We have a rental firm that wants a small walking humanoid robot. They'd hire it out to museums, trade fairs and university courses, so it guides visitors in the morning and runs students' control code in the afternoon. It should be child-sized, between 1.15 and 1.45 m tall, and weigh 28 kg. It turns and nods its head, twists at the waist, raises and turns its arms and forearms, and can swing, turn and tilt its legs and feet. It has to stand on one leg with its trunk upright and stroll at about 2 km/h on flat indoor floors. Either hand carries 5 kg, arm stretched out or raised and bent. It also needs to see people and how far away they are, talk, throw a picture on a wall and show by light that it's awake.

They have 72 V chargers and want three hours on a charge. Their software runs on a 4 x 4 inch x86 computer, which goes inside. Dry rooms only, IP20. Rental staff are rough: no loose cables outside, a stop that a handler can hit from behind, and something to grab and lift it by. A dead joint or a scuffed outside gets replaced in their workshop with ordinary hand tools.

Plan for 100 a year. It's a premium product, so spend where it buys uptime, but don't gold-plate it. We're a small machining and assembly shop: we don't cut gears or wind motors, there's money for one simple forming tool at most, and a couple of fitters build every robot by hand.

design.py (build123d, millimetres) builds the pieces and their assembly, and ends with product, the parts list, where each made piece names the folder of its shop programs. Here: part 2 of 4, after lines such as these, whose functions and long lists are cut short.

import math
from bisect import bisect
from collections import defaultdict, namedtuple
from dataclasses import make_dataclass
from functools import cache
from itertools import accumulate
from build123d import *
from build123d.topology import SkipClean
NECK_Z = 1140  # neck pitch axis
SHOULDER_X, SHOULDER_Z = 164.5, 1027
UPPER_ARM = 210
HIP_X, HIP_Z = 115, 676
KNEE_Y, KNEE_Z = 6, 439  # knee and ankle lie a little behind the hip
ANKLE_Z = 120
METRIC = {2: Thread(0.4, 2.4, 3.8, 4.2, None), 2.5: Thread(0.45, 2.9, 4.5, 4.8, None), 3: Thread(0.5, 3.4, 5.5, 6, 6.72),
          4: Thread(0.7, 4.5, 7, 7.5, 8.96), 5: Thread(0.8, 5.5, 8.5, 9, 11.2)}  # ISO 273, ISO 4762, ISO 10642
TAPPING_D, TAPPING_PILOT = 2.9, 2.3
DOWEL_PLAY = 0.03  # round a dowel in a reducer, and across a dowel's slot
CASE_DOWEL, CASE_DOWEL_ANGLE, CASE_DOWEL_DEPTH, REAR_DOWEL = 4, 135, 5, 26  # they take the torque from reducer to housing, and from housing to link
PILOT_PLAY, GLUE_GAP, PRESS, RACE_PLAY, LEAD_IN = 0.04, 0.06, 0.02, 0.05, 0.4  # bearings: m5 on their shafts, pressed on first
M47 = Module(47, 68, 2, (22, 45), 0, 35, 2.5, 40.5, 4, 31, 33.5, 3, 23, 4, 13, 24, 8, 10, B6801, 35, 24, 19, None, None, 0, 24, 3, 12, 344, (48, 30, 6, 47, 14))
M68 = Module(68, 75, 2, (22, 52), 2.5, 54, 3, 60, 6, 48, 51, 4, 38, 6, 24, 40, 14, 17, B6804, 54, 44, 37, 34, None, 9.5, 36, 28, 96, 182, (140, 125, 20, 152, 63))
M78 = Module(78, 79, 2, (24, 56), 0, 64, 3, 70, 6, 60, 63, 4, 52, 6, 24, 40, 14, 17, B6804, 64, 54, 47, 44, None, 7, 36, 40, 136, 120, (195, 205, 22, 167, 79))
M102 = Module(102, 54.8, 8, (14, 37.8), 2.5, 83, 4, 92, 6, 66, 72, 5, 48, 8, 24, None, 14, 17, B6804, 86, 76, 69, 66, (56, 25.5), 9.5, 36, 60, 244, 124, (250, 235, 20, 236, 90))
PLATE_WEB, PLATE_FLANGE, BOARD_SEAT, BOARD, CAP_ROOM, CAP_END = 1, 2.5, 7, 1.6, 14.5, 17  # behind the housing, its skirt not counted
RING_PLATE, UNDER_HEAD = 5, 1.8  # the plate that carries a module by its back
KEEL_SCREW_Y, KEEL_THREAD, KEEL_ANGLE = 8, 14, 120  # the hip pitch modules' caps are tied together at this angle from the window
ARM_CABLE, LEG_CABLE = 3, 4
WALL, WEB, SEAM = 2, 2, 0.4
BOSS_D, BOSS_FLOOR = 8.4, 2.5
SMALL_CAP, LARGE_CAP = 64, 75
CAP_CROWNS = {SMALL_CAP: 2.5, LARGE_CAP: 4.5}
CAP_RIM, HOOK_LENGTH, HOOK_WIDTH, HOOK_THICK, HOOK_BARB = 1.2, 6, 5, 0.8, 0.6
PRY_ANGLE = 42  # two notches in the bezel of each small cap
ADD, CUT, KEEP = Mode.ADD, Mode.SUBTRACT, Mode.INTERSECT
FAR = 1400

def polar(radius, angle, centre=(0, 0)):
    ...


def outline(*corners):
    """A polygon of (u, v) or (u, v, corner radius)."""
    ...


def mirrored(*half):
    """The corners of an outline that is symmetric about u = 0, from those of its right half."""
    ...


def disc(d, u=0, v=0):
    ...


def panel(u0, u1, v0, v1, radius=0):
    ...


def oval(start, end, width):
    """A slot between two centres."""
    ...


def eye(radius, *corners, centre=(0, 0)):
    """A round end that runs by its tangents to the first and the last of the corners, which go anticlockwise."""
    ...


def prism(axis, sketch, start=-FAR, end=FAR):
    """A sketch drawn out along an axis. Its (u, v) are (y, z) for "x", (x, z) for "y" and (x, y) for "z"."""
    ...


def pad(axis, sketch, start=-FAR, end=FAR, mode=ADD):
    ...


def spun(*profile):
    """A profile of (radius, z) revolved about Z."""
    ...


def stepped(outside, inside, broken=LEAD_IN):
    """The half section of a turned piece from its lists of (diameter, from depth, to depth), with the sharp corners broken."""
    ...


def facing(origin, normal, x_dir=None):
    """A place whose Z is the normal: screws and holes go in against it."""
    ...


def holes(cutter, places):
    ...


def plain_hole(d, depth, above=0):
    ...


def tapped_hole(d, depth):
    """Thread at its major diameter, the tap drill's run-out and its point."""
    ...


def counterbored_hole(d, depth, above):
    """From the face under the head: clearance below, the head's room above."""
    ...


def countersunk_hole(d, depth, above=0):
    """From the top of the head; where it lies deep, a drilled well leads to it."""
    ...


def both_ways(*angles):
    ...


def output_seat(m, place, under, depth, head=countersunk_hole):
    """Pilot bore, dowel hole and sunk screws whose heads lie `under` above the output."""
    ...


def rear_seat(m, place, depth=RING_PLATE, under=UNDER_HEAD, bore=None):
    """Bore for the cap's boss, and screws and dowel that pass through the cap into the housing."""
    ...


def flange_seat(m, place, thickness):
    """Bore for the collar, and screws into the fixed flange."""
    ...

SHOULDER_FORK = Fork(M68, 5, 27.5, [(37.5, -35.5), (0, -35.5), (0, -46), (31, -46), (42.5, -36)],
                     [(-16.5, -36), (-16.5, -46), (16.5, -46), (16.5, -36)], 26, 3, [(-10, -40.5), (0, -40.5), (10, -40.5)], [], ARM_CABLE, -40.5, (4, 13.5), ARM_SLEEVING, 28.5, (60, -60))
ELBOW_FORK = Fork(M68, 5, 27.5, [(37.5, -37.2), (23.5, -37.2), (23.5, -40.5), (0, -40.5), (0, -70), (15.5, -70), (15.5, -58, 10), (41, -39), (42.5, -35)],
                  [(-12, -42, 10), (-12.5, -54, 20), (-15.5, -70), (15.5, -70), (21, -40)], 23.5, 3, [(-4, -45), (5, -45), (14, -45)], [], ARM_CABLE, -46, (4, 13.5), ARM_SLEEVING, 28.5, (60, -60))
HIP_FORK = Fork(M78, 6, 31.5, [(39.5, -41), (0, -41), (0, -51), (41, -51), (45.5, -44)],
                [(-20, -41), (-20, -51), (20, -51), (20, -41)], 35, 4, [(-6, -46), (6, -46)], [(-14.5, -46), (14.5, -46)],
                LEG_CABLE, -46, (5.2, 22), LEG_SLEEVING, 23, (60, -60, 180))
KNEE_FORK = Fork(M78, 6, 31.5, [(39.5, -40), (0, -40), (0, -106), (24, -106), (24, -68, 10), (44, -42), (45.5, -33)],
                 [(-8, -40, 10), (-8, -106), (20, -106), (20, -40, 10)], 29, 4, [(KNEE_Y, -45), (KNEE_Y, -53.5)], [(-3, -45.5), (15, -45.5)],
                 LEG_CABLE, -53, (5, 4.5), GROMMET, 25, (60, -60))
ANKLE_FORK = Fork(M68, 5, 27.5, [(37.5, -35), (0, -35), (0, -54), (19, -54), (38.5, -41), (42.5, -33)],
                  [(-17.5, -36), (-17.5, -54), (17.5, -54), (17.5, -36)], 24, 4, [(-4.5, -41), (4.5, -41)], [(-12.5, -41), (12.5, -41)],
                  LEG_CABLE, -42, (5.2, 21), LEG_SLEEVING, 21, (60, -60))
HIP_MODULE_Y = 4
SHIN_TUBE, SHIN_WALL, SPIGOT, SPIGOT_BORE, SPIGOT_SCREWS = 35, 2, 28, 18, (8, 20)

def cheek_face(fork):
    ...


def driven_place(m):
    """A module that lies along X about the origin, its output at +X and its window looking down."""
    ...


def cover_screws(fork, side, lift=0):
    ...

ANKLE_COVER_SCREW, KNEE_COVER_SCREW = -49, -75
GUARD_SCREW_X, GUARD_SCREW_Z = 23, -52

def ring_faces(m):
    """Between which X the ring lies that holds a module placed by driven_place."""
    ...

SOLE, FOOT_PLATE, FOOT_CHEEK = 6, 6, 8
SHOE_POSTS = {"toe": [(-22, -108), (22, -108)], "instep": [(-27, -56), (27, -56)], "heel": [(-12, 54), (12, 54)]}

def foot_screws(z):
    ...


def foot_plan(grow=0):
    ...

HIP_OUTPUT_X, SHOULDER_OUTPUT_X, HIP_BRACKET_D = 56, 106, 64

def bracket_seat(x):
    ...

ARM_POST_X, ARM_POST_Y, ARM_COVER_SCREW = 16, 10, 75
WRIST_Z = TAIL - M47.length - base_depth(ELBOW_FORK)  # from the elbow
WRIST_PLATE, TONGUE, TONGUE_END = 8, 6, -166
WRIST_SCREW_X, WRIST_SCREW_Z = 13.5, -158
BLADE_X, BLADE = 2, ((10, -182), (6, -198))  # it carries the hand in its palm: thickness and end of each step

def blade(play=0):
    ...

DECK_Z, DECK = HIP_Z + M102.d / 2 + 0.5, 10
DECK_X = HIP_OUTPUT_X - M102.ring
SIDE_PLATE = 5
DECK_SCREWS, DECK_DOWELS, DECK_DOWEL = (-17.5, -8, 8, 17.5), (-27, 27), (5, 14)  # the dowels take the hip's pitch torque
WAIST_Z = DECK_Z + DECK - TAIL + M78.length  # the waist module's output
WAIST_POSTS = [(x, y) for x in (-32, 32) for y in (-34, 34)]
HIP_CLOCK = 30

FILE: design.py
HIP_SLOT_ANGLES = [clock + CASE_DOWEL_ANGLE for clock in (HIP_CLOCK, 180 - HIP_CLOCK)]  # for the left module's dowel, and for the right one's
HIP_SLOT, HIP_SLOT_TRAVEL = CASE_DOWEL + DOWEL_PLAY, 0.5  # they point at the axis: the collar centres the module, the dowel clocks it
IMU_Y, IMU_SCREW_X = -44, 12
PELVIS_COVER_SCREWS = [polar(44, angle) for angle in (30, -30, 150, -150)]


def waist_place():
    return facing((0, 0, WAIST_Z), (0, 0, 1), (0, 1, 0))


def hip_pitch_place():
    """On a pelvis side: its window looks up and back, toward the waist."""
    return bracket_seat(M102.ring) * Rot(0, 0, HIP_CLOCK)


@cache
def make_pelvis_deck():
    with BuildPart() as deck:
        pad("z", outline(*mirrored((34, 40), (DECK_X, 31), (DECK_X, -31), (20, -50))), DECK_Z, DECK_Z + DECK)
        rear_seat(M78, waist_place(), DECK)
        holes(tapped_hole(4, 8.2), [facing((side * DECK_X, y, DECK_Z + DECK / 2), (side, 0, 0)) for side in (1, -1) for y in DECK_SCREWS])
        holes(plain_hole(DECK_DOWEL[0], DECK_DOWEL[1] - SIDE_PLATE), [facing((side * DECK_X, y, DECK_Z + DECK / 2), (side, 0, 0)) for side in (1, -1) for y in DECK_DOWELS])
        holes(counterbored_hole(3, DECK, DECK), [facing((x, y, DECK_Z + DECK - 3), (0, 0, -1)) for x, y in WAIST_POSTS])
        holes(plain_hole(2.5, DECK), [Pos(x, IMU_Y, DECK_Z + DECK) for x in (-IMU_SCREW_X, IMU_SCREW_X)])  # tapped M2.5
    return deck.part


@cache
def make_pelvis_side():
    """About the hip pitch axis, its inner face at x = 0."""
    row = DECK_Z + DECK / 2 - HIP_Z
    with BuildPart() as plate:
        pad("x", eye(M102.d / 2 + 1, (32, row + 5.5, 4), (-32, row + 5.5, 4)), 0, SIDE_PLATE)
        flange_seat(M102, hip_pitch_place(), SIDE_PLATE)
        for angle in HIP_SLOT_ANGLES:
            pad("x", oval(*[polar(M102.circle / 2 + way * HIP_SLOT_TRAVEL, angle) for way in (-1, 1)], HIP_SLOT), mode=CUT)
        holes(countersunk_hole(4, SIDE_PLATE), [facing((SIDE_PLATE, y, row), (1, 0, 0)) for y in DECK_SCREWS])
        holes(plain_hole(DECK_DOWEL[0], SIDE_PLATE), [facing((SIDE_PLATE, y, row), (1, 0, 0)) for y in DECK_DOWELS])
        holes(plain_hole(3, SIDE_PLATE), [facing((SIDE_PLATE, y, z), (1, 0, 0)) for y, z in PELVIS_COVER_SCREWS])  # tapped M3
    return plate.part


KEEL_Z = 617.4  # underside


def keel_screws():
    x = HIP_OUTPUT_X - M102.housing[1] - (PLATE_FLANGE + CAP_END) / 2
    return [facing((side * x, y, KEEL_Z), (0, 0, -1)) for side in (1, -1) for y in (-KEEL_SCREW_Y, KEEL_SCREW_Y)]


@cache
def make_pelvis_keel():
    """Ties the two hip pitch modules together below, so that the pelvis is a closed frame."""
    with BuildPart() as keel:
        pad("x", panel(-15, 15, KEEL_Z, HIP_Z - 45) - disc(M102.d, 0, HIP_Z), -15, 15)
        holes(countersunk_hole(4, 12), keel_screws())
    return keel.part


# ---------------------------------------------------------------- torso
TORSO_Y, TORSO_PLATE, TORSO_BASE = 36, 4, 10
TORSO_TOP, NECK_PLATE = SHOULDER_Z + 37, 8
SHOULDER_FACE, SHOULDER_BLOCK = SHOULDER_OUTPUT_X - M68.ring + RING_PLATE, 12
NECK_OUTPUT_Z = TORSO_TOP - NECK_PLATE + M47.ring
BASE_SCREWS = [(x, WAIST_Z + TORSO_BASE / 2) for x in (-54, -26, 26, 54)]
SHOULDER_SCREWS = [(side * (SHOULDER_FACE - SHOULDER_BLOCK / 2), SHOULDER_Z + z) for side in (1, -1) for z in (-29, 29)]
NECK_SCREWS = [(x, TORSO_TOP - NECK_PLATE / 2) for x in (-20, 20)]
COLLAR_SCREW_Y = 29
BAY_X, BAY_Z, BATTERY_Y = 69, (824, 978), (6, 68)  # outside of the battery bay; front and back of the pack
COMPUTER_Z, COMPUTER_SCREWS = 902, [(x, z) for x in (-47.5, 47.5) for z in (-45, 45)]
POWER_Z, POWER_SIZE, POWER_SCREWS = 902, (104, 80), tuple((x, z) for x in (-47.5, 47.5) for z in (-35, 35))
CONTROL_Z, CONTROL_SIZE, CONTROL_SCREWS = 990, (104, 56), tuple((x, z) for x in (-47.5, 47.5) for z in (-23, 23))

CHEST_SCREWS = [(x, z) for x in (-61, 61) for z in (840, 962)]
BACK_SCREWS = [(x, z) for side in (-1, 1) for x, z in ((side * 40, WAIST_Z + 6), (side * 72, 1030))]
BAY_SCREWS = [(x, z) for x in (-74.5, 74.5) for z in (895, 965)]
HANDLE_X, HANDLE_Z, HANDLE_PITCH = 52, 1046, 18
HANDLE_SCREWS = [(x, HANDLE_Z + k * HANDLE_PITCH / 2) for x in (-HANDLE_X, HANDLE_X) for k in (-1, 1)]
LID_SCREWS = [(x, z) for x in (-74.5, 74.5) for z in (865, 940)]
LID_WELL = 6.2  # leaves a button head more room than its shank has
SIDE_WEB_X, SIDE_WEB, SIDE_WEB_TOP = 71, 6, 986  # the webs close the torso's frame, so that it carries the waist's torque
WEB_SCREWS = [(side * (SIDE_WEB_X + SIDE_WEB / 2), z) for side in (1, -1) for z in (834, 910, 978)]
WEB_FOOT_SCREWS = (-18, 0, 18)
RESISTOR, RESISTOR_SPOT, RESISTOR_PITCH, RESISTOR_FOOT = (28, 28, 14), (-49, -9), (18.3, 19.8), 2  # the brake resistor, size 25 W, on the torso's base


def web_foot_screws(side):
    return [facing((side * (SIDE_WEB_X + SIDE_WEB), y, WAIST_Z + TORSO_BASE / 2), (side, 0, 0)) for y in WEB_FOOT_SCREWS]


def resistor_screws(origin=(*RESISTOR_SPOT, WAIST_Z + TORSO_BASE)):
    return [Pos(origin) * Pos(k * RESISTOR_PITCH[0] / 2, k * RESISTOR_PITCH[1] / 2, 0) for k in (1, -1)]


def torso_plate(*flank):
    """Outline and frame screws that breast plate and back plate share; the outer face is y = 0 and looks to -Y."""
    pad("y", outline(*mirrored(*flank, (SHOULDER_FACE, SHOULDER_Z - 35), (SHOULDER_FACE, TORSO_TOP - 3), (SHOULDER_FACE - 3, TORSO_TOP))), 0, TORSO_PLATE)
    holes(countersunk_hole(4, TORSO_PLATE), [facing((x, 0, z), (0, -1, 0)) for x, z in BASE_SCREWS + SHOULDER_SCREWS])
    holes(countersunk_hole(3, TORSO_PLATE), [facing((x, 0, z), (0, -1, 0)) for x, z in NECK_SCREWS + WEB_SCREWS])


def through_plate(d, spots, z0=0):
    holes(plain_hole(d, TORSO_PLATE), [facing((x, 0, z0 + z), (0, -1, 0)) for x, z in spots])


@cache
def make_breast_plate():
    with BuildPart() as plate:
        torso_plate((62, WAIST_Z), (79, 826), (81, 955, 20))
        for window in (panel(-38, 38, 824, 890, 8), panel(-38, 38, 900, 972, 8), panel(-38, 38, 982, 1048, 8),
                       *[panel(side * 58, side * 92, 994, 1050, 8) for side in (1, -1)], *[panel(side * 54, side * 68, 852, 950, 6) for side in (1, -1)]):
            pad("y", window, mode=CUT)
        through_plate(3, POWER_SCREWS, POWER_Z)  # tapped M3
        through_plate(3, CONTROL_SCREWS, CONTROL_Z)  # tapped M3
        through_plate(METRIC[3].clear, COMPUTER_SCREWS, COMPUTER_Z)
        through_plate(METRIC[3].clear, CHEST_SCREWS)
    return plate.part


@cache
def make_back_plate():
    with BuildPart() as plate:
        torso_plate((76, WAIST_Z), (83.5, 828), (89, 895), (94, 950, 20))
        pad("y", panel(-BAY_X - 0.3, BAY_X + 0.3, BAY_Z[0] - 0.3, BAY_Z[1] + 0.3, 5), mode=CUT)
        pad("y", panel(-56, 56, 994, 1026, 8), mode=CUT)
        through_plate(4, HANDLE_SCREWS)  # tapped M4
        through_plate(3, BACK_SCREWS + BAY_SCREWS + LID_SCREWS)  # tapped M3
    return plate.part


def edge_threads(d, spots):
    holes(tapped_hole(d, 9.2), [facing((x, side * TORSO_Y, z), (0, side, 0)) for side in (1, -1) for x, z in spots])


@cache
def make_torso_base():
    with BuildPart() as base:
        pad("z", panel(-SIDE_WEB_X, SIDE_WEB_X, -TORSO_Y, TORSO_Y, 3), WAIST_Z, WAIST_Z + TORSO_BASE)
        for window in (panel(35, 61, -23, 23, 6), panel(-61, -35, 6, 23, 6)):
            pad("z", window, mode=CUT)
        output_seat(M78, Pos(0, 0, WAIST_Z), 6, TORSO_BASE)
        edge_threads(4, BASE_SCREWS)
        holes(tapped_hole(3, 7.2), [p * Pos(0, 0, -SIDE_WEB) for side in (1, -1) for p in web_foot_screws(side)])
        holes(plain_hole(3, TORSO_BASE), resistor_screws())  # tapped M3
    return base.part


@cache
def make_side_web():
    """The left one; the fan draws through its middle window."""
    with BuildPart() as web:
        pad("x", panel(-TORSO_Y, TORSO_Y, WAIST_Z, SIDE_WEB_TOP), SIDE_WEB_X, SIDE_WEB_X + SIDE_WEB)
        for window in (panel(-22, 22, 824, 840, 7), panel(-28, 28, 848, 903, 8), panel(-28, 28, 917, 972, 8)):
            pad("x", window, mode=CUT)
        edge_threads(3, [(x, z) for x, z in WEB_SCREWS if x > 0])
        holes(countersunk_hole(3, SIDE_WEB), web_foot_screws(1))
    return web.part


@cache
def make_shoulder_block():
    """About the shoulder pitch axis, its outer face at x = 0."""
    with BuildPart() as block:
        pad("x", panel(-TORSO_Y, TORSO_Y, -36, 36, 2), -SHOULDER_BLOCK, 0)
        pad("x", disc(M68.d + 0.6), -SHOULDER_BLOCK, -RING_PLATE, CUT)
        flange_seat(M68, bracket_seat(M68.ring - RING_PLATE), RING_PLATE)
        edge_threads(4, [(x - SHOULDER_FACE, z - SHOULDER_Z) for x, z in SHOULDER_SCREWS if x > 0])
    return block.part


@cache
def make_neck_plate():
    with BuildPart() as plate:
        pad("z", panel(-29, 29, -TORSO_Y, TORSO_Y, 3), TORSO_TOP - NECK_PLATE, TORSO_TOP)
        flange_seat(M47, facing((0, 0, NECK_OUTPUT_Z), (0, 0, 1), (0, 1, 0)), NECK_PLATE)
        edge_threads(3, NECK_SCREWS)
        holes(plain_hole(3, NECK_PLATE), [Pos(0, side * COLLAR_SCREW_Y, TORSO_TOP) for side in (1, -1)])  # tapped M3
    return plate.part


# ---------------------------------------------------------------- neck and head, about the pitch axis
SHELF_Z, SHELF = 26, 5
SHELF_SCREWS = [(x, y) for x in (-30, 30) for y in (-14, 14)]


@cache
def make_neck_post():
    outer, inner = ring_faces(M47)
    foot, top = NECK_OUTPUT_Z - NECK_Z, -M47.d / 2 - 0.5
    with BuildPart() as post:
        pad("z", disc(M47.boss - 1), foot, foot + 13)
        pad("z", oval((-8, 0), (8, 0), M47.boss - 1), foot + 13, top - 5)
        pad("x", panel(-15, 15, top - 5, top), inner, 32)
        pad("x", eye(M47.d / 2, (-15, top), (-15, top - 5), (15, top - 5), (15, top)), outer, inner)
        output_seat(M47, Pos(0, 0, foot), 5, top - foot, head=counterbored_hole)
        rear_seat(M47, driven_place(M47))
        for reach, depth in ((15, 14), (19, 5)):  # cable way
            pad("z", oval((0, 0), (-reach, 0), M47.pilot - 0.4), top - depth, top, CUT)
    return post.part


@cache
def make_head_bracket():
    inner = M47.length / 2
    with BuildPart() as bracket:
        pad("x", eye(16.5, (19, SHELF_Z), (-19, SHELF_Z)), inner, inner + SHELF)
        pad("z", panel(-36, inner + SHELF, -19, 19), SHELF_Z, SHELF_Z + SHELF)
        pad("z", panel(-22, 22, -12, 12, 6), mode=CUT)
        output_seat(M47, facing((inner, 0, 0), (1, 0, 0), (0, 0, 1)), SHELF, SHELF)
        holes(plain_hole(3, SHELF), [Pos(x, y, SHELF_Z + SHELF) for x, y in SHELF_SCREWS])  # tapped M3
        pad("x", oval((0, 0), (0, SHELF_Z + SHELF + 3), ARM_CABLE + 1), inner - 1, inner + SHELF, CUT)
    return bracket.part


# ================================================================ skin
# A body is lofted along Z through rows (z, half width, front y, back y, n); n is 2 for an ellipse and 6 for nearly a box.
# A row of six gives left and right x in place of the half width.
AROUND = 32


def evened(rows, step):
    """Rows at even steps, on curves that pass through the given ones and never overshoot them."""
    rows = sorted((r[0], -r[1], *r[1:]) if len(r) == 5 else r for r in rows)
    steps = [math.hypot(b[0] - a[0], max(abs(v - u) for u, v in zip(a[1:5], b[1:5]))) for a, b in zip(rows, rows[1:])]
    rates = [[(v - u) / h for u, v in zip(a, b)] for a, b, h in zip(rows, rows[1:], steps)]
    slopes = [rates[0], *([2 * p * q / (p + q) if p * q > 0 else 0 for p, q in zip(a, b)] for a, b in zip(rates, rates[1:])), rates[-1]]
    run, count, out = [0, *accumulate(steps)], max(round(sum(steps) / step), 5), []
    for s in (run[-1] * i / count for i in range(count + 1)):
        k = min(bisect(run, s), len(steps)) - 1
        t, h = (s - run[k]) / steps[k], steps[k]
        out.append([(1 + 2 * t) * (1 - t) ** 2 * a + t * (1 - t) ** 2 * h * p + t * t * (3 - 2 * t) * b + t * t * (t - 1) * h * q
                    for a, b, p, q in zip(rows[k], rows[k + 1], slopes[k], slopes[k + 1])])
    return out


def girth(z, x0, x1, y0, y1, n):
    """Points round one row."""
    points = []
    for k in range(AROUND):
        u, v = polar(1, 360 * k / AROUND + 45)
        reach = (abs(u) ** n + abs(v) ** n) ** (-1 / n)
        points.append(Vector((x0 + x1) / 2 + (x1 - x0) / 2 * u * reach, (y0 + y1) / 2 + (y1 - y0) / 2 * v * reach, z))
    return points


def hoop(points):
    way = (8 * (points[1] - points[-1]) - points[2] + points[-2]) / 12
    return Wire([Edge.make_spline([*points, points[0]], [way, way], parameters=list(range(AROUND + 1)), scale=False)])


def inset(rows, wall, shut):
    """The rows of the room inside a wall. It runs out past each end that is not shut."""
    fine = evened(rows, 0.25)
    first, last = fine[0][0] + (wall if shut[0] else -0.6), fine[-1][0] - (wall if shut[1] else -0.6)
    room = []
    for z in (first + (last - first) * (1 - math.cos(math.pi * k / 120)) / 2 for k in range(121)):
        here = min(fine, key=lambda row: abs(row[0] - z))
        near = [(row, math.sqrt(wall ** 2 - (row[0] - z) ** 2)) for row in fine if abs(row[0] - z) < wall] or [(here, wall)]
        room.append((z, *[way * min(way * row[k] - reach for row, reach in near) for k, way in ((1, -1), (2, 1), (3, -1), (4, 1))], here[5]))
    return room


@cache
def body(rows, wall=0, shut=(False, False), step=8):
    """The solid through the rows or, with a wall, the room inside it."""
    return Solid.make_loft([hoop(girth(*row)) for row in evened(inset(rows, wall, shut) if wall else rows, step)])


def barrel(axis, z, y, radius, half_width, edge, n, angles):
    """Rows of a joint's round end about X or Y, with a rounded edge."""
    rows = []
    for angle in angles:
        across, rise = polar(radius, angle)
        into = max(abs(rise) - radius + edge, 0)
        width = half_width - edge + math.sqrt(edge ** 2 - into ** 2)
        rows.append((z + rise, width, y - across, y + across, n) if axis == "x" else (z + rise, across, y - width, y + width, n))
    return rows


def block(x0=-FAR, x1=FAR, y0=-FAR, y1=FAR, z0=-FAR, z1=FAR):
    return prism("z", panel(x0, x1, y0, y1), z0, z1)


def post(place, d, length):
    """A cylinder that stands on a place."""
    return place * prism("z", disc(d), 0, length)


def hollow(room, *standing):
    """Takes the room out of the active part, and leaves the bosses and ribs that stand in it."""
    add(room.cut(*standing) if standing else room, mode=CUT)


def seam_bosses(places, screwed):
    """Bosses on the seam of two half shells. Each place looks into the half that the screw goes in from."""
    return [post(p * Pos(0, 0, -1), BOSS_D, 90) if screwed else post(p * Pos(0, 0, -89), BOSS_D - 1, 90) for p in places]


def screw_wells(places, floor=BOSS_FLOOR):
    holes(counterbored_hole(3, floor + 1, 90), [p * Pos(0, 0, floor) for p in places])


def pilot_holes(places, depth=8):
    holes(plain_hole(TAPPING_PILOT, depth, 0.5), places)


# ---------------------------------------------------------------- round caps, and their seats
def hook_places(d):
    return [Rot(0, 0, angle) * Pos(d / 2 - 2.6, 0, 0) for angle in (75, 180, 285)]


@cache
def make_cap(d):
    """A lens on three snap hooks, ramped both ways: it comes off with a blade or a suction cup."""
    t, radius, crest = HOOK_THICK, d / 2 - 0.3, -HOOK_LENGTH - HOOK_BARB
    with BuildPart() as cap:
        with BuildSketch(Plane.XZ):
            with BuildLine():
                Polyline((0, CAP_CROWNS[d]), (0, 0), (radius, 0), (radius, CAP_RIM))
                TangentArc((0, CAP_CROWNS[d]), (radius, CAP_RIM), tangent=(1, 0))
            make_face()
        revolve(axis=Axis.Z)
        hook = prism("y", outline((-t, 0), (-t, crest - 1.1), (-0.1, crest - 1.1), (HOOK_BARB + 0.1, crest - 0.15), (HOOK_BARB + 0.1, crest), (0, 0.1 - HOOK_LENGTH), (0, 0)),
                     -HOOK_WIDTH / 2, HOOK_WIDTH / 2)
        add([place * hook for place in hook_places(d)])
    return cap.part


def cap_seat(place, d, screws=()):
    """A bezel and web for a cap. place: on the back of the web, looking out."""
    add(place * spun((0, 0), (d / 2 + 1.6, 0), (d / 2 + 1.6, WEB + CAP_RIM), (d / 2, WEB + CAP_RIM), (d / 2, WEB), (0, WEB)))
    add([place * p * block(0.1, 2.4, -4.5, 4.5, WEB - HOOK_LENGTH + 0.05, 1) for p in hook_places(d)])
    add([place * p * block(-HOOK_THICK - 0.9, 0.1, -2.9, 2.9, -HOOK_LENGTH, WEB + 1) for p in hook_places(d)], mode=CUT)
    if screws:
        holes(countersunk_hole(3, WEB), screws)


def cheek_place(fork, side):
    return facing((side * cheek_face(fork), 0, 0), (side, 0, 0), (0, 0, -1))


def cowl_half(rows, shut, step, fork, side, d, fork_place, cuts, bosses=()):
    """The half of a fork's cover on one cheek, screwed to it under the cap."""
    seat = fork_place * cheek_place(fork, side)
    add(body(rows, step=step))
    hollow(body(rows, WALL, shut, step), *bosses)
    add([fork_place * (block(x1=0) if side > 0 else block(x0=0)), post(seat * Pos(0, 0, -4), d + 1, 20), *cuts], mode=CUT)
    cap_seat(seat, d, [fork_place * p for p in cover_screws(fork, side, WEB)])
    if d == SMALL_CAP:
        add([seat * Rot(0, 0, angle) * block(d / 2 - 1, d / 2 + 3, -3, 3, WEB + 0.2, WEB + 5) for angle in both_ways(PRY_ANGLE)], mode=CUT)


# ---------------------------------------------------------------- arm
SHOULDER_SEAM, ELBOW_SEAM, WRIST_SEAM = -51, -72, -149
ROLL_FORK = Rot(0, 0, -90)  # turns a fork's driven cheek to the front
SHOULDER_ROWS = ((SHOULDER_SEAM, 34.5, -35.5, 35.5, 2.4), (-44, 35, -41, 41, 3.2), (-35, 36, -45, 45, 5.5), (-28, 37, -45, 45, 6), (-20, 38, -45, 45, 6),
                 *barrel("y", 0, 0, 39, 45, 5, 6, (0, 20, 40, 55, 68, 80)))
UPPER_ARM_ROWS = ((UPPER_ARM + SHOULDER_SEAM - 0.8, 34.5, -35.5, 35.5, 2.3), (130, 35, -35.5, 35.5, 2.3), (100, 35, -34, 34, 2.4), (75, 33, -29.5, 32, 2.6),
                  (57, 30, -24.5, 31.5, 3), (45, 27, -18.5, 32, 4), (32, 26, -16.5, 33.5, 6), (10, 26, -16.5, 36.5, 7))
# The elbow cowl closes round the fork's base
ELBOW_ROWS = ((ELBOW_SEAM, 29, -27.5, 29, 2.1), (-62, 29, -22, 28.5, 2.6), (-53, 30.5, -18.5, 27.5, 4.2), (-45, 37.5, -18.5, 27, 7.5), (-38, 44.8, -20.5, 28.5, 10), (-29, 45, -28, 33, 10),
              (-14, 45, -37.5, 38.5, 10), *barrel("x", 0, 0, 40, 45, 6, 10, (0, 20, 40, 55, 68, 80)))
FOREARM_ROWS = ((ELBOW_SEAM - 0.8, 29, -28.5, 28.5, 2.1), (-95, 30, -30, 30, 2.1), (-125, 30, -30, 30, 2.1), (WRIST_SEAM, 28.5, -29.5, 29.5, 2.2))
CUFF_ROWS = ((WRIST_SEAM - SEAM, -28.5, 28.5, -29.5, 29.5, 2.2), (-163, -27.5, 28, -30, 30, 2.3), (-176, -19, 27, -31, 31, 2.5), (-188, -7, 25.5, -32, 32, 2.8),
             (-200, -5, 23.5, -31, 31, 2.8), (-216, -3, 20.5, -27, 27, 2.8))
ELBOW_GAP, ELBOW_DRUM = 23, 78.6
ARM_SEAM_SCREWS = [facing((side * x, 0, z), (0, 1, 0)) for side in (1, -1) for x, z in ((28.5, 142), (24, 62))]
SLEEVE_WELLS = [facing((9.5, y, z), (1, 0, 0)) for y in (-26.5, 26.5) for z in (-79, -138)]
ARM_FRAME_SCREWS = [facing((x, ARM_POST_Y, ARM_COVER_SCREW), (0, 1, 0)) for x in (-ARM_POST_X, ARM_POST_X)]


@cache
def make_shoulder_cowl(side):
    """The front half for side 1, the back half for -1; the right arm has them the other way round."""
    window = prism("y", outline((-60, 60), (-60, -44), (-24, -44), (-16, -35), (20, -35, 6), (30, -22), (60, -22), (60, 60)))
    with BuildPart() as cowl:
        cowl_half(SHOULDER_ROWS, (False, True), 6, SHOULDER_FORK, side, SMALL_CAP, ROLL_FORK, [window & prism("x", outline(*mirrored((24, -44, 4), (37.2, -33, 4), (37.2, 80))))])
    return cowl.part


@cache
def make_upper_arm_shell(back):
    cheeks = [prism("x", disc(90), side * (ELBOW_GAP - 0.6), side * 60) for side in (1, -1)]
    with BuildPart() as shell:
        add(body(UPPER_ARM_ROWS))
        pad("x", disc(ELBOW_DRUM), -ELBOW_GAP - 5, ELBOW_GAP + 5)
        hollow(body(UPPER_ARM_ROWS, WALL, (True, False)), *seam_bosses(ARM_SEAM_SCREWS, back), *[post(p, BOSS_D, 60) for p in ARM_FRAME_SCREWS if back])
        add([block(y1=0) if back else block(y0=0), prism("x", disc(ELBOW_DRUM - 2 * WALL)), *cheeks], mode=CUT)
        if back:
            screw_wells(ARM_SEAM_SCREWS + ARM_FRAME_SCREWS)
        else:
            pilot_holes(ARM_SEAM_SCREWS)
    return shell.part


@cache
def make_elbow_cowl(side):
    window = prism("x", outline((-60, 60), (-60, -46), (0, -46), (0, -41), (20, -36), (60, -33), (60, 60)), -ELBOW_GAP, ELBOW_GAP)
    with BuildPart() as cowl:
        cowl_half(ELBOW_ROWS, (False, True), 6, ELBOW_FORK, side, SMALL_CAP, Pos(), [window])
    return cowl.part


def sleeve_screws(lift=0):
    return [facing((side * (M47.d / 2 + lift), 0, WRIST_Z - WRIST_PLATE / 2), (side, 0, 0)) for side in (1, -1)]


@cache
def make_forearm_sleeve():
    with BuildPart() as sleeve:
        add(body(FOREARM_ROWS, step=14))
        hollow(body(FOREARM_ROWS, WALL, step=14), *[post(p, BOSS_D + 1, 20) for p in sleeve_screws()], *[post(p * Pos(0, 0, -1.5), 8, 20) for p in SLEEVE_WELLS])
        screw_wells(sleeve_screws())
        add([post(p, 5.5, 20) for p in SLEEVE_WELLS], mode=CUT)
    return sleeve.part


TENON = (-1, 19, 13)  # the hand's tenon in the cuff: from x, to x, half depth
TENON_PLAY = 0.1


def wrist_screws():
    return [facing((x, -TENON[2], WRIST_SCREW_Z), (0, -1, 0)) for x in (-WRIST_SCREW_X, WRIST_SCREW_X)]


@cache
def make_wrist_cuff():
    inner, outer = wrist_screws()
    with BuildPart() as cuff:
        add(body(CUFF_ROWS, step=6))
        pad("y", outline((-40, -181), (15, -191, 4), (17, -230), (-40, -230)), mode=CUT)
        hollow(body(CUFF_ROWS, WALL, step=6), post(outer, BOSS_D, 40), post(inner * Pos(0, 0, TONGUE - TENON[2]), BOSS_D, 40))
        holes(counterbored_hole(3, 12, 30), [p * Pos(0, 0, BOSS_FLOOR) for p in wrist_screws()])
    return cuff.part


PALM_ROWS = ((-186, -3, 14.5, -26, 26, 3.5), (-200, -4, 14.5, -30, 30, 3.5), (-218, -3, 16, -32, 32, 3.5), (-234, -0.5, 17.5, -33, 33, 3.5), (-241, 3, 14, -31, 31, 3.5))
FINGERS = ((-24, 0.95), (-8, 1), (8, 0.95), (24, 0.8))  # place across the palm, share of the longest
FINGER_LINE = ((8.5, -238), (6, -272), (0, -312))
THUMB_LINE = ((-17, -22, -206), (-27, -23, -240), (-28, -22, -274))
KNUCKLE_PIN = 3.6
PALM_HOLLOW = (-23, 23, -230, -198, 12)
THUMB_BALL = ((2, -191), (-10, -188, 3), (-24, -198, 4), (-25, -209, 3), (-9, -216, 4), (2, -214))


def phalanx(start, end, thick, wide, tip):
    """A finger segment between two knuckles, with bevelled edges and ends."""
    start, end = Vector(start), Vector(end)
    length, across = (end - start).length, Vector(0, 1, 0).cross(end - start)
    stations = ((2, 0.66), (6, 1), (length - (8 if tip else 6), 0.8 if tip else 0.95), (length - (0 if tip else 2), 0.4 if tip else 0.66))
    shape = [(0.5, 0.28), (0.28, 0.5), (-0.28, 0.5), (-0.5, 0.28), (-0.5, -0.28), (-0.28, -0.5), (0.28, -0.5), (0.5, -0.28)]
    return facing(start, end - start, across) * Solid.make_loft([Wire.make_polygon([(u * thick * f, v * wide * f, z) for u, v in shape]) for z, f in stations], ruled=True)


def digit(line, thick, wide):
    for k, (start, end) in enumerate(zip(line, line[1:])):
        x, y, z = start
        knuckle = [prism("y", disc(d, x, z), y - share * wide, y + share * wide) for d, share in ((0.75 * thick, 0.24), (KNUCKLE_PIN, 0.36))]
        add([phalanx(start, end, thick, wide, k == len(line) - 2), *knuckle])


@cache
def make_hand():
    x0, x1, half = TENON
    with BuildPart() as hand:
        add(body(PALM_ROWS, step=10))
        pad("y", outline((x0, -151), (x1, -151), (x1, -176), (13, -190), (x0, -190)), -half, half)
        add([block(y0=-TONGUE - TENON_PLAY, y1=TONGUE + TENON_PLAY, z0=TONGUE_END), *blade(TENON_PLAY)], mode=CUT)
        pad("y", disc(METRIC[3].clear, WRIST_SCREW_X, WRIST_SCREW_Z), mode=CUT)
        pad("x", panel(*PALM_HOLLOW), BLADE_X, BLADE_X + BLADE[1][0] + 3, CUT)  # open to the blade's pocket, where the powder comes out
        root = FINGER_LINE[0][1]
        for y, share in FINGERS:
            digit([(x, y, root + (z - root) * share) for x, z in FINGER_LINE], 17, 14.6)
        pad("y", outline(*THUMB_BALL), -28, -10)
        digit(THUMB_LINE, 18, 16)
    return hand.part


# ---------------------------------------------------------------- hip, about its centre
HIP_SEAM, BADGE_Y = -64, -47.5
SHROUD = ((-57, 37), (-41, 33.3))  # x and radius of its two ends
HIP_WINDOW = (-34.5, 43.2, -42, 80, 2)  # in the cowls' flanks: front, back, sill, top and corners
HIP_SCALLOP = (68, 0, -13)  # diameter and centre of a cut in that window's sill, where the shroud dips in as the leg swings inward
MAGNET = (4, 3)
HIP_FORK_PLACE = Pos(0, HIP_MODULE_Y, 0) * ROLL_FORK
HIP_ROWS = ((HIP_SEAM, 48, -52, 55, 2.4), (-46, 48, -52, 56, 2.7), (-40, 46.5, -52, 56, 2.9), (-35, 41, -52, 57, 3.4), (-20, 40, -52, 58, 4.2),
            *barrel("y", 0, 3, 40, 55, 9, 4.6, (0, 20, 40, 55, 68, 80)))


def hip_badge(shrink=0):
    """The outline of the dark cap on the hip's front."""
    half, top, corner, bottom = 27 - shrink, -2, -24, -36 + shrink
    with BuildSketch(mode=Mode.PRIVATE) as badge:
        with BuildLine():
            ThreePointArc((half, top), (0, top + half), (-half, top))
            Line((-half, top), (-half, corner))
            ThreePointArc((-half, corner), (0, bottom), (half, corner))
            Line((half, corner), (half, top))
        make_face()
    return badge.sketch.faces()[0]


@cache
def make_hip_cowl(side):
    screws = [HIP_FORK_PLACE * p for p in cover_screws(HIP_FORK, side)]
    with BuildPart() as cowl:
        add(body(HIP_ROWS, step=5))
        hollow(body(HIP_ROWS, WALL, (False, True), 5), *[post(p, BOSS_D, 30) for p in screws], prism("y", hip_badge(-1.5), -80, BADGE_Y + WALL))
        add([block(y0=0) if side > 0 else block(y1=0), prism("x", panel(*HIP_WINDOW))], mode=CUT)
        pad("x", disc(*HIP_SCALLOP), mode=CUT)
        if side > 0:
            pad("y", hip_badge(), -80, BADGE_Y, CUT)
        screw_wells(screws, 2)
    return cowl.part


def magnet_places():
    """On the heads of the two screws that the cap hides."""
    return [HIP_FORK_PLACE * p for p in cover_screws(HIP_FORK, 1, WEB + 0.55 * 3 + MAGNET[1])[:2]]


@cache
def make_hip_cap():
    with BuildPart() as cap:
        add(Pos(0, -0.5, 0) * body(HIP_ROWS, step=5))
        pad("y", hip_badge(0.4), -80, BADGE_Y, KEEP)
        holes(plain_hole(MAGNET[0] + 0.3, MAGNET[1]), magnet_places())
    return cap.part

@cache
def make_hip_shroud():
    """A cone round the front of the hip bracket, between pelvis and hip."""
    (start, large), (end, small), bore = *SHROUD, HIP_BRACKET_D / 2 + GLUE_GAP
    with BuildPart() as shroud:
        add(Rot(0, 90, 0) * spun((bore, start), (large, start), (small, end), (bore, end)))
        add(block(y0=-SEAM), mode=CUT)
    return shroud.part


# ---------------------------------------------------------------- thigh, about the knee
THIGH_ROWS = ((HIP_Z + HIP_SEAM - 1 - KNEE_Z, 48, -58, 49, 2.4), (150, 46.5, -57, 45, 2.3), (125, 44, -54, 39, 2.3), (104, 42.5, -52, 36, 2.4), (85, 40.5, -50, 28, 2.6), (68, 40, -48, 22, 2.8),
              (54, 42.5, -47, 18, 3.5), (42, 48, -47, 22, 4.4), (28, 48.3, -46.5, 36, 5), (14, 48.3, -46.5, 41.5, 6), *barrel("x", 0, -2, 44, 48.3, 5, 6, (0, -20, -40, -55, -68, -80)))
THIGH_FORK_PLACE = Rot(180, 0, 0)
THIGH_SEAM_SCREWS = [facing((0, y, z), (-1, 0, 0)) for y, z in ((-51, 158), (-42.5, 85), (-40, 28), (39, 152), (19.5, 80))]
KNEE_TRIM = mirrored((17, 18), (34, -21), (34, -34))
KNEE_MOUTH = mirrored((11.5, 4), (29, -28), (29, -34))


def knee_window():
    return prism("x", outline((-70, -33.5), (-70, -70), (80, -70), (80, 62), (17, 50), (12, 38), (0, 0), (0, -33.5)), -39, 39) + prism("x", disc(M78.d + 3), -40.5, 40.5)


@cache
def make_thigh_shell(inner):
    # The halves meet in a seam down the front, to close round the frame
    side = -1 if inner else 1
    with BuildPart() as shell:
        cowl_half(THIGH_ROWS, (True, False), 8, KNEE_FORK, side, LARGE_CAP, THIGH_FORK_PLACE, [knee_window(), prism("y", outline(*KNEE_TRIM), -80, 0)],
                  seam_bosses(THIGH_SEAM_SCREWS, inner))
        if inner:
            screw_wells(THIGH_SEAM_SCREWS)
        else:
            pilot_holes(THIGH_SEAM_SCREWS, 7.5)
    return shell.part


@cache
def make_knee_trim(side):
    with BuildPart() as trim:
        add(body(THIGH_ROWS))
        pad("y", outline(*KNEE_TRIM) - outline(*KNEE_MOUTH), -80, 0, KEEP)
        add([body(THIGH_ROWS, WALL, (True, False)), knee_window(), block(x1=0.1) if side > 0 else block(x0=-0.1)], mode=CUT)
    return trim.part


# ---------------------------------------------------------------- shin and ankle, about the knee
SHIN = ANKLE_Z - KNEE_Z
SHIN_ROWS = ((-56, 38, -38, 20.5, 3.8), (-72, 41, -41, 25.5, 3), (-94, 42, -40, 33.5, 2.5), (-116, 42.5, -39, 41.5, 2.4), (-138, 40, -37, 46, 2.3), (-170, 36.5, -35, 43, 2.3),
             (-205, 33, -34, 38, 2.4), (-235, 32.5, -34, 35, 2.5), (-258, 35, -35, 35, 2.7), (-274, 39.5, -36, 36, 3.2), (-284, 45, -37, 37, 4), (-298, 45.2, -38.5, 38.5, 5.5),
             *barrel("x", SHIN, 0, 39.2, 45.2, 4, 6, (0, -20, -40, -55, -68, -80)))
SHIN_SEAM_SCREWS = [facing((side * x, 0, z), (0, 1, 0)) for side in (1, -1) for x, z in ((33, -100), (25, -225))]
ANKLE_FORK_PLACE = Pos(0, 0, SHIN) * Rot(180, 0, 0)
SHIN_FRAME_SCREWS = [facing((0, SHIN_TUBE / 2, z), (0, 1, 0)) for z in (KNEE_COVER_SCREW, SHIN - ANKLE_COVER_SCREW)]
ANKLE_RELIEF = 26  # a slot in the web under the cap, where the lead passes over the centre tube's flange
GUARD_ROWS = ((6, 20, -44, 0, 3), (-14, 26, -46, 0, 2.8), (-32, 30, -46, 0, 2.6), (-56, 33, -45, 10, 2.4), (-80, 34, -44, 16, 2.4), (-104, 34, -42, 20, 2.4))


def shin_hem():
    """All that lies below the shin shell's tongue."""
    return prism("y", outline(*mirrored((20, SHIN + 19, 16), (39.5, SHIN + 43), (70, SHIN + 43), (70, SHIN - 60))))


def guard_outline(grow=0):
    return outline(*mirrored((11 + grow, 3 + grow), (28.4 + grow, -29), (30 + grow, -54), (18 + grow, -97 - grow, 12)))


@cache
def make_shin_shell(back):
    with BuildPart() as shell:
        add(body(SHIN_ROWS))
        hollow(body(SHIN_ROWS, WALL, (True, False)), *seam_bosses(SHIN_SEAM_SCREWS, back), *[post(p, BOSS_D, 60) for p in SHIN_FRAME_SCREWS if back])
        add([block(y1=0) if back else block(y0=0), shin_hem()], mode=CUT)
        if back:
            pad("y", panel(-30, 30, SHIN, SHIN + 23, 4), mode=CUT)
            screw_wells(SHIN_SEAM_SCREWS + SHIN_FRAME_SCREWS)
        else:
            pad("y", guard_outline(0.6), -80, -8, CUT)
            pilot_holes(SHIN_SEAM_SCREWS)
    return shell.part


def guard_screws():
    return [facing((x, -SHIN_TUBE / 2, GUARD_SCREW_Z), (0, -1, 0)) for x in (-GUARD_SCREW_X, GUARD_SCREW_X)]


@cache
def make_knee_guard():
    ridge = outline((-38, 4), (-44, 4), (-48.5, -16), (-48.5, -60, 80), (-43.5, -100), (-38, -100))
    with BuildPart() as guard:
        add(body(GUARD_ROWS, step=12))
        add(prism("x", ridge) & prism("z", outline(*mirrored((15, -38), (10, -50))), -200, 10))
        hollow(body(GUARD_ROWS, WALL, step=12) & prism("y", guard_outline(-1.5), -80, 0), *[post(p, BOSS_D, 40) for p in guard_screws()])
        pad("y", guard_outline(), -80, -12, KEEP)
        add([prism("x", disc(M78.d + 2)), block(y0=-SHIN_TUBE / 2)], mode=CUT)
        screw_wells(guard_screws())
    return guard.part


@cache
def make_ankle_cowl(side):
    mouth = prism("y", outline(*mirrored((9, 4, 30), (22, -2, 20), (37.3, -3, 3), (37.3, -60))), -80, 0)
    heel = prism("x", outline((0, 0), (60, 58), (60, -60), (0, -60)), -37.3, 37.3)
    with BuildPart() as cowl:
        cowl_half(SHIN_ROWS, (True, False), 8, ANKLE_FORK, side, SMALL_CAP, ANKLE_FORK_PLACE,
                  [Pos(0, 0, SHIN) * mouth, Pos(0, 0, SHIN) * heel, block(z1=0) - Pos(0, 0, -SEAM) * shin_hem()])
        pad("x", oval((0, SHIN), (0, SHIN + ANKLE_RELIEF), ANKLE_FORK.way[0]), mode=CUT)
    return cowl.part


# ---------------------------------------------------------------- shoe, about the floor under the ankle
WELT, TOE_CAP = 20, 32
SOLE_ROWS = ((0, 43, -118, 68, 3.4), (5, 46.5, -141, 73, 3.2), (12, 47.5, -156, 76, 3), (WELT, 48.5, -164, 77, 3), (TOE_CAP + 1, 49, -166, 77.5, 3))
SHOE_ROWS = ((WELT, 47.5, -163, 76, 3), (30, 48, -163, 76.5, 3), (44, 45, -141, 76, 3.2), (58, 39.5, -108, 74, 3.4), (72, 33, -84, 70, 3.8), (81, 28, -70, 67, 4.4), (86.5, 20, -62, 64, 5), (88.6, 10, -57, 62, 6))
SHOE_BAND = (-72, -80)
TOE_GROOVE = ((27, -92), (28, -116))


def above_welt():
    """The sole's upper edge rises to the toe."""
    return prism("x", outline((-200, TOE_CAP), (-170, TOE_CAP), (-145, WELT, 60), (120, WELT), (120, 120), (-200, 120)))


def shoe_upper(name, keep):
    posts = [facing((x, y, SOLE + FOOT_PLATE), (0, 0, 1)) for x, y in SHOE_POSTS[name]]
    add(body(SHOE_ROWS))
    hollow(body(SHOE_ROWS, WALL, (False, True)), *[post(p, BOSS_D - 1, 100) for p in posts])
    add(keep, mode=KEEP)
    add([post(p, BOSS_D - 1, WELT - SOLE - FOOT_PLATE + 1) for p in posts])
    pilot_holes([p * Rot(180, 0, 0) for p in posts])


@cache
def make_shoe_toe():
    with BuildPart() as toe:
        shoe_upper("toe", above_welt() & block(y1=SHOE_BAND[1]))
        for side in (1, -1):
            add(prism("z", oval(*[(side * x, y) for x, y in TOE_GROOVE], 1.2), 40, 90) - body(SHOE_ROWS, 0.6, (False, True)), mode=CUT)
    return toe.part


@cache
def make_shoe_instep():
    with BuildPart() as instep:
        shoe_upper("instep", prism("x", outline((SHOE_BAND[0], 0), (6, 0), (-2, 36), (-38, 44, 6), (-41, 110), (SHOE_BAND[0], 110))))
    return instep.part


@cache
def make_shoe_band():
    with BuildPart() as band:
        add(body(SHOE_ROWS, 0.6, (False, True)))
        add(block(y0=SHOE_BAND[1], y1=SHOE_BAND[0], z0=WELT), mode=KEEP)
        add(body(SHOE_ROWS, WALL + 0.6, (False, True)), mode=CUT)
    return band.part


@cache
def make_shoe_heel():
    with BuildPart() as heel:
        shoe_upper("heel", prism("x", outline((8, 0), (100, 0), (100, 110), (41, 110), (38, 39, 6), (14, 33))))
    return heel.part


def sole_pockets():
    return [prism("z", foot_plan(0.3), SOLE, SOLE + FOOT_PLATE),
            prism("z", outline(*mirrored((26, 68, 14), (41, 32, 20), (43, -85, 40), (31, -148, 20))), SOLE + FOOT_PLATE, TOE_CAP + 2)]


def sole_wells():
    """They let the screws of foot and shoe out with the sole left on."""
    spots = [(9.5, p.position.X, p.position.Y) for p in foot_screws(0)] + [(7, x, y) for posts in SHOE_POSTS.values() for x, y in posts]
    return [prism("z", disc(*spot), -1, SOLE) for spot in spots]


@cache
def make_sole():
    with BuildPart() as sole:
        add(body(SOLE_ROWS, step=5))
        add(above_welt(), mode=CUT)
        add(sole_pockets() + sole_wells(), mode=CUT)
    return sole.part


# ---------------------------------------------------------------- pelvis and waist
WAIST_SEAM = 780
PELVIS_ROWS = ((614, 42, -26, 26, 5), (618, 52, -38, 38, 6), (625, 55.5, -48, 48, 7), (645, 56.5, -58, 58, 7), (676, 64, -63, 63, 6.5), (704, 69, -62, 62, 4.6), (724, 76, -59, 59, 3.2),
               (736, 67, -55, 55, 2.9), (746, 53, -50, 50, 2.5), (757, 45.5, -45.5, 45.5, 2.1), (768, 42.5, -42.5, 42.5, 2), (WAIST_SEAM, 42.5, -42.5, 42.5, 2))
KEEL, KEEL_SLANT = 44, 0.22  # half width of the raised middle at the hips
PELVIS_FACE = DECK_X + SIDE_PLATE


def waistband():
    """All that lies above the pelvis covers' upper edge."""
    return prism("y", outline(*mirrored((39, 725, 8), (66, 759), (66, 800))))


def pelvis_flanks(wall=0):
    """The covers' raised middle, and the bevels that step down from it to a drum round each hip."""
    def rim(side, radius, out):
        points = [(-radius, 780), *[polar(radius, angle, (0, HIP_Z)) for angle in range(180, 361, 30)], (radius, 780)]
        points = [Vector(side * (KEEL + out + KEEL_SLANT * (z - HIP_Z)), y, z) for y, z in points]
        return Wire([Edge.make_spline(points[1:-1]), *[Edge.make_line(points[k], points[k + 1]) for k in (-2, -1, 0)]])
    stations = [(55.5 - wall, 90), (55.5 - wall, 9 - wall / 2), (80 - wall, -12 - wall / 2)]
    return Solid.make_loft([rim(-1, *s) for s in stations] + [rim(1, *s) for s in reversed(stations)], ruled=True)


def pelvis_screws(lift=0):
    return [facing((side * (PELVIS_FACE + lift), y, HIP_Z + z), (side, 0, 0)) for side in (1, -1) for y, z in PELVIS_COVER_SCREWS]


@cache
def make_pelvis_cover():
    """The front half; the back half is the same piece."""
    def well(d, start):
        return [prism("x", disc(d, 0, HIP_Z), side * start, side * 100) for side in (1, -1)]
    with BuildPart() as cover:
        add(body(PELVIS_ROWS, step=7))
        add(pelvis_flanks(), mode=KEEP)
        hollow(body(PELVIS_ROWS, WALL, (True, False), 7) & pelvis_flanks(WALL), *well(104, PELVIS_FACE), *well(113, 58))
        add([block(y0=-SEAM / 2), waistband(), *well(100, PELVIS_FACE + WEB), *well(107.5, 60), *well(M102.boss + 3, 0)], mode=CUT)
        holes(countersunk_hole(3, WEB), [p for p in pelvis_screws(WEB) if p.position.Y < 0])
    return cover.part


@cache
def make_waist_cover():
    posts = [Pos(x, y, DECK_Z + DECK) for x, y in WAIST_POSTS]
    with BuildPart() as cover:
        add(body(PELVIS_ROWS, step=7))
        hollow(body(PELVIS_ROWS, WALL, (True, False), 7), *[post(p, BOSS_D - 1.4, 40) for p in posts])
        add(Pos(0, 0, SEAM) * waistband(), mode=KEEP)
        pilot_holes([p * Rot(180, 0, 0) for p in posts], 7)
    return cover.part


# ---------------------------------------------------------------- torso
TORSO_ROWS = ((790, 42, -42, 42, 2), (794, 58, -56, 54, 2.6), (801, 72, -68, 66, 3.4), (811, 82.5, -75, 74, 4.2), (824, 87, -78, 78, 4.6), (850, 89.5, -80, 80, 4.6), (890, 93, -83, 82, 4.4), (930, 98, -85, 84, 4.2),
              (955, 104, -86, 84, 4), (972, 114, -85, 83, 4), (988, 121, -84, 82, 4), (1010, 122, -81, 79, 4), (1045, 121.5, -72, 73, 4.2), (1068, 119.5, -61, 64, 4.4), (1079, 110, -53, 57, 4),
              (1086, 88, -47, 52, 3.2), (1094, 63, -41, 46, 2.5), (1102, 49, -37, 42, 2.1), (1111, 40, -35, 40, 2))
TORSO_SEAM = 10
VENT_Y, VENT_Z, VENT_PITCH, VENT_D = -24, 886, 4.6, 3
VENT_RECESS = (62, 15, 0.6)  # between its centres, width, depth
HATCH, HATCH_X = (34, 58, 846, 932, 6), 79  # a service hatch in each flank, outside this x
HATCH_SCREWS, HATCH_LUG, HATCH_FLOOR = ((84, 48, 856), (90.5, 48, 922)), 4.5, 1.5
LID = (-80, 80, 820, 984, 10)
BUTTONS = {"stop": (86, 80, 1002, 16), "power": (-42, 70, 1014, 12)}  # seat and panel hole: the stop stands proud beside the handle, the other is sunk
HANDLE_Y, HANDLE_LEG, HANDLE_FLOOR = (108, 118), 14, 6  # 90 x 35 of room for the fingers


def neckline():
    """All that lies above the collar's lower edge."""
    front = prism("y", outline(*mirrored((0, 1050, 30), (48, 1068, 120), (84, 1091), (84, 1130))), -120, 0)
    return front + prism("y", outline(*mirrored((48, 1074, 80), (84, 1091), (84, 1130))), 0, 120)


def inside_seam(u0, u1, v0, v1, radius):
    """The outline of a lid in its opening."""
    return panel(u0 + SEAM, u1 - SEAM, v0 + SEAM, v1 - SEAM, radius)


def torso_shell(back, *standing):
    add(body(TORSO_ROWS, step=11))
    hollow(body(TORSO_ROWS, WALL, step=11), *standing)
    add(spun(*stepped([(88, -792, -WAIST_SEAM - 1)], [(M78.d + 4, -792, -WAIST_SEAM - 1)], 0)))
    add([block(y1=TORSO_SEAM + SEAM) if back else block(y0=TORSO_SEAM), neckline(), prism("x", disc(67, 0, SHOULDER_Z)), prism("z", disc(M78.d + 4), 770, 800)], mode=CUT)


def chest_screws():
    return [facing((x, -TORSO_Y - TORSO_PLATE, z), (0, 1, 0)) for x, z in CHEST_SCREWS]


def on_back_plate(spots, lift=0):
    return [facing((x, TORSO_Y + TORSO_PLATE + lift, z), (0, 1, 0)) for x, z in spots]


@cache
def make_chest_shell():
    vents = [(VENT_Y + VENT_PITCH * (column - 1), VENT_Z + VENT_PITCH * (row + column % 2 / 2)) for column in range(3) for row in range(-7, 8 - column % 2)]
    length, width, depth = VENT_RECESS
    with BuildPart() as shell:
        torso_shell(False, *[post(p * Rot(180, 0, 0), BOSS_D, 60) for p in chest_screws()])
        pilot_holes(chest_screws(), 10)
        add(prism("x", oval((VENT_Y, VENT_Z - length / 2), (VENT_Y, VENT_Z + length / 2), width), -130, 130) - body(TORSO_ROWS, depth, step=11), mode=CUT)
        add([prism("x", disc(VENT_D, y, z)) for y, z in vents], mode=CUT)
        add([prism("z", oval((x - 3.5, -48), (x + 3.5, -48), 3), 780, 800) for x in (-18, -6, 6, 18)], mode=CUT)
    return shell.part


def handle_legs(play=0):
    return [prism("y", oval(*HANDLE_SCREWS[k:k + 2], HANDLE_LEG + play), TORSO_Y + TORSO_PLATE, HANDLE_Y[1] - 2) for k in (0, 2)]


def hatch_screws(side=1):
    return [facing((side * x, y, z), (side, 0, 0)) for x, y, z in HATCH_SCREWS]


def hatch_lugs(side, reach):
    """They run from behind a hatch's screws to the shell above and below it."""
    return [prism("x", oval((y, z), (y, z + way * 16), 7), side * (x - HATCH_LUG), side * (x + reach)) for (x, y, z), way in zip(HATCH_SCREWS, (-1, 1))]


@cache
def make_back_shell():
    screws = on_back_plate(BACK_SCREWS)
    stop, power = seats = [(facing(spot, (0, 1, 0)), d) for *spot, d in BUTTONS.values()]
    with BuildPart() as shell:
        torso_shell(True, *[post(p, BOSS_D + 1, 60) for p in screws], post(power[0] * Pos(0, 0, -WALL), power[1] + 16, 30), *hatch_lugs(1, 20), *hatch_lugs(-1, 20))
        for side in (1, -1):
            add(prism("x", panel(*HATCH), side * HATCH_X, side * 130) - hatch_lugs(side, 0), mode=CUT)
            holes(plain_hole(1.7, HATCH_LUG), hatch_screws(side))
        add(post(stop[0] * Pos(0, 0, -14), stop[1] + 16, 14))
        add(post(stop[0] * Pos(0, 0, -WALL - 20), stop[1] + 12, 20), mode=CUT)
        pad("y", panel(*LID), 0, 120, CUT)
        screw_wells(screws)
        add([post(power[0], power[1] + 12, 30), *handle_legs(1)], mode=CUT)
        add([post(p * Pos(0, 0, -5), d + 0.3, 6) for p, d in seats], mode=CUT)
    return shell.part


@cache
def make_side_hatch():
    with BuildPart() as hatch:
        add(body(TORSO_ROWS, step=11))
        hollow(body(TORSO_ROWS, WALL, step=11), *[post(p, 7.4, 20) for p in hatch_screws()])
        pad("x", inside_seam(*HATCH), HATCH_X, 130, KEEP)
        holes(counterbored_hole(2.5, HATCH_FLOOR, 20), [p * Pos(0, 0, HATCH_FLOOR) for p in hatch_screws()])
    return hatch.part


@cache
def make_handle():
    """It lifts the robot, so its legs pass through the shell and stand on the back plate."""
    with BuildPart() as handle:
        pad("y", oval((-HANDLE_X, HANDLE_Z), (HANDLE_X, HANDLE_Z), 16), *HANDLE_Y)
        fillet(handle.edges().filter_by(Plane.XZ), 3)
        add(handle_legs())
        holes(counterbored_hole(4, HANDLE_FLOOR, 90), on_back_plate(HANDLE_SCREWS, HANDLE_FLOOR))
    return handle.part


@cache
def make_battery_lid():
    screws = on_back_plate(LID_SCREWS)
    with BuildPart() as lid:
        add(body(TORSO_ROWS, step=11))
        hollow(body(TORSO_ROWS, WALL, step=11), *[post(p, BOSS_D, 60) for p in screws], *[block(x - 1, x + 1, BATTERY_Y[1], z0=850, z1=950) for x in (-35, 35)])
        pad("y", inside_seam(*LID), 0, 120, KEEP)
        screw_wells(screws)
        holes(plain_hole(LID_WELL, 0, 90), on_back_plate(LID_SCREWS, BOSS_FLOOR))
    return lid.part


def collar_screws():
    return [Pos(0, side * COLLAR_SCREW_Y, TORSO_TOP) for side in (1, -1)]


def collar_dish():
    side = outline((-70, 1083), (-44, 1083), (-34, 1086), (-16, 1094), (-4, 1107), (10, 1109), (24, 1095), (70, 1095), (70, 1130), (-70, 1130))
    return prism("x", side) & prism("y", disc(190, 0, 1178))


@cache
def make_collar():
    with BuildPart() as collar:
        add(body(TORSO_ROWS, step=11))
        hollow(body(TORSO_ROWS, WALL, step=11), prism("z", disc(70), 1000, 1200), block(z0=1096), Pos(0, 0, -WALL - 0.5) * collar_dish())
        add(Pos(0, 0, SEAM) * neckline() + prism("z", disc(72), TORSO_TOP, 1120), mode=KEEP)
        add(block(y0=-44, z1=TORSO_TOP), mode=CUT)
        pad("z", disc(66), TORSO_TOP + BOSS_FLOOR, 1200, CUT)
        pad("z", disc(M47.circle + 7), 1000, 1200, CUT)
        pad("x", outline((-60, 1083), (-10, 1108), (60, 1113), (60, 1130), (-60, 1130)), mode=CUT)
        add(collar_dish(), mode=CUT)
        holes(plain_hole(METRIC[3].clear, 0, BOSS_FLOOR), collar_screws())
    return collar.part


# ---------------------------------------------------------------- head, about the neck pitch axis
# Its rows run from the face to the back: (y, half width, chin, crown, n).
HEAD_ROWS = ((-74, 55, 3, 113, 2), (-68, 60, -3, 119, 2), (-50, 65, -11, 130, 2), (-20, 67.5, -15, 138.5, 2.05), (10, 67.5, -15, 140, 2.05), (38, 63, -9, 132, 2.05), (58, 50, 6, 117, 2.1), (72, 30, 29, 95, 2), (78, 10, 51, 73, 2))
HEAD_TURN = Location(Plane((0, 0, 0), x_dir=(-1, 0, 0), z_dir=(0, 1, 0)))
FACE_Y, FACE_Z, FACE_D = HEAD_ROWS[0][0], 58, 84
EAR_X, EAR_Y, EAR_Z = 67, 6, 61
CROWN_Y, CROWN_Z, TEMPLE_Z = -62, 66, 88
LIGHT_RING, LIGHT_GAP = (97, 103), 4
SKIRT = (45, -52, 52, -18, -6)  # half width, front, back, lower edge at the front and at the back
CHEEK_PORT = (3.5, -32, 11)  # diameter, y, z
CROWN_SCREWS = [facing((x, 50, CROWN_Z), (0, 0, -1)) for x in (-30, 30)]
FACE_SCREW_CIRCLE, LED_BOARD, LED_STANDOFF = 89.6, (82, 106), 4
CAMERA, PROJECTOR = (62, 22, 20), (36, 15, 44)  # width, height, depth
CAMERA_Z, PROJECTOR_Z = 1, 24.5
STRAP_X, STRAP_Z = 24, 18


def face_place(depth=0):
    """On the face, looking forward."""
    return facing((0, FACE_Y + depth, FACE_Z), (0, -1, 0), (1, 0, 0))


def ear_place(side):
    return facing((side * EAR_X, EAR_Y, EAR_Z), (side, 0, 0), (0, 0, -1))


def crown_part(gap=0):
    return prism("x", outline((CROWN_Y + gap, 160), (CROWN_Y + gap, TEMPLE_Z + gap, 10), (EAR_Y - 20, CROWN_Z), (100, CROWN_Z), (100, 160)))


def light_arc(play=0):
    inner, outer = LIGHT_RING
    return ((disc(outer - play) - disc(inner + play)) & panel(-FAR, FAR, LIGHT_GAP + play / 2, FAR)).faces()[0]


def led_screws(depth):
    return [face_place(depth) * Rot(0, 0, angle) * Pos(FACE_SCREW_CIRCLE / 2, 0, 0) * Rot(180, 0, 0) for angle in (45, 135, 225, 315)]


def shelf_screws():
    return [Pos(x, y, SHELF_Z + SHELF) for x, y in SHELF_SCREWS]


def ear_drums():
    return [ear_place(side) * spun((0, -17), (47, -17), (45, -4, 4), (40, 0), (0, 0)) for side in (1, -1)]
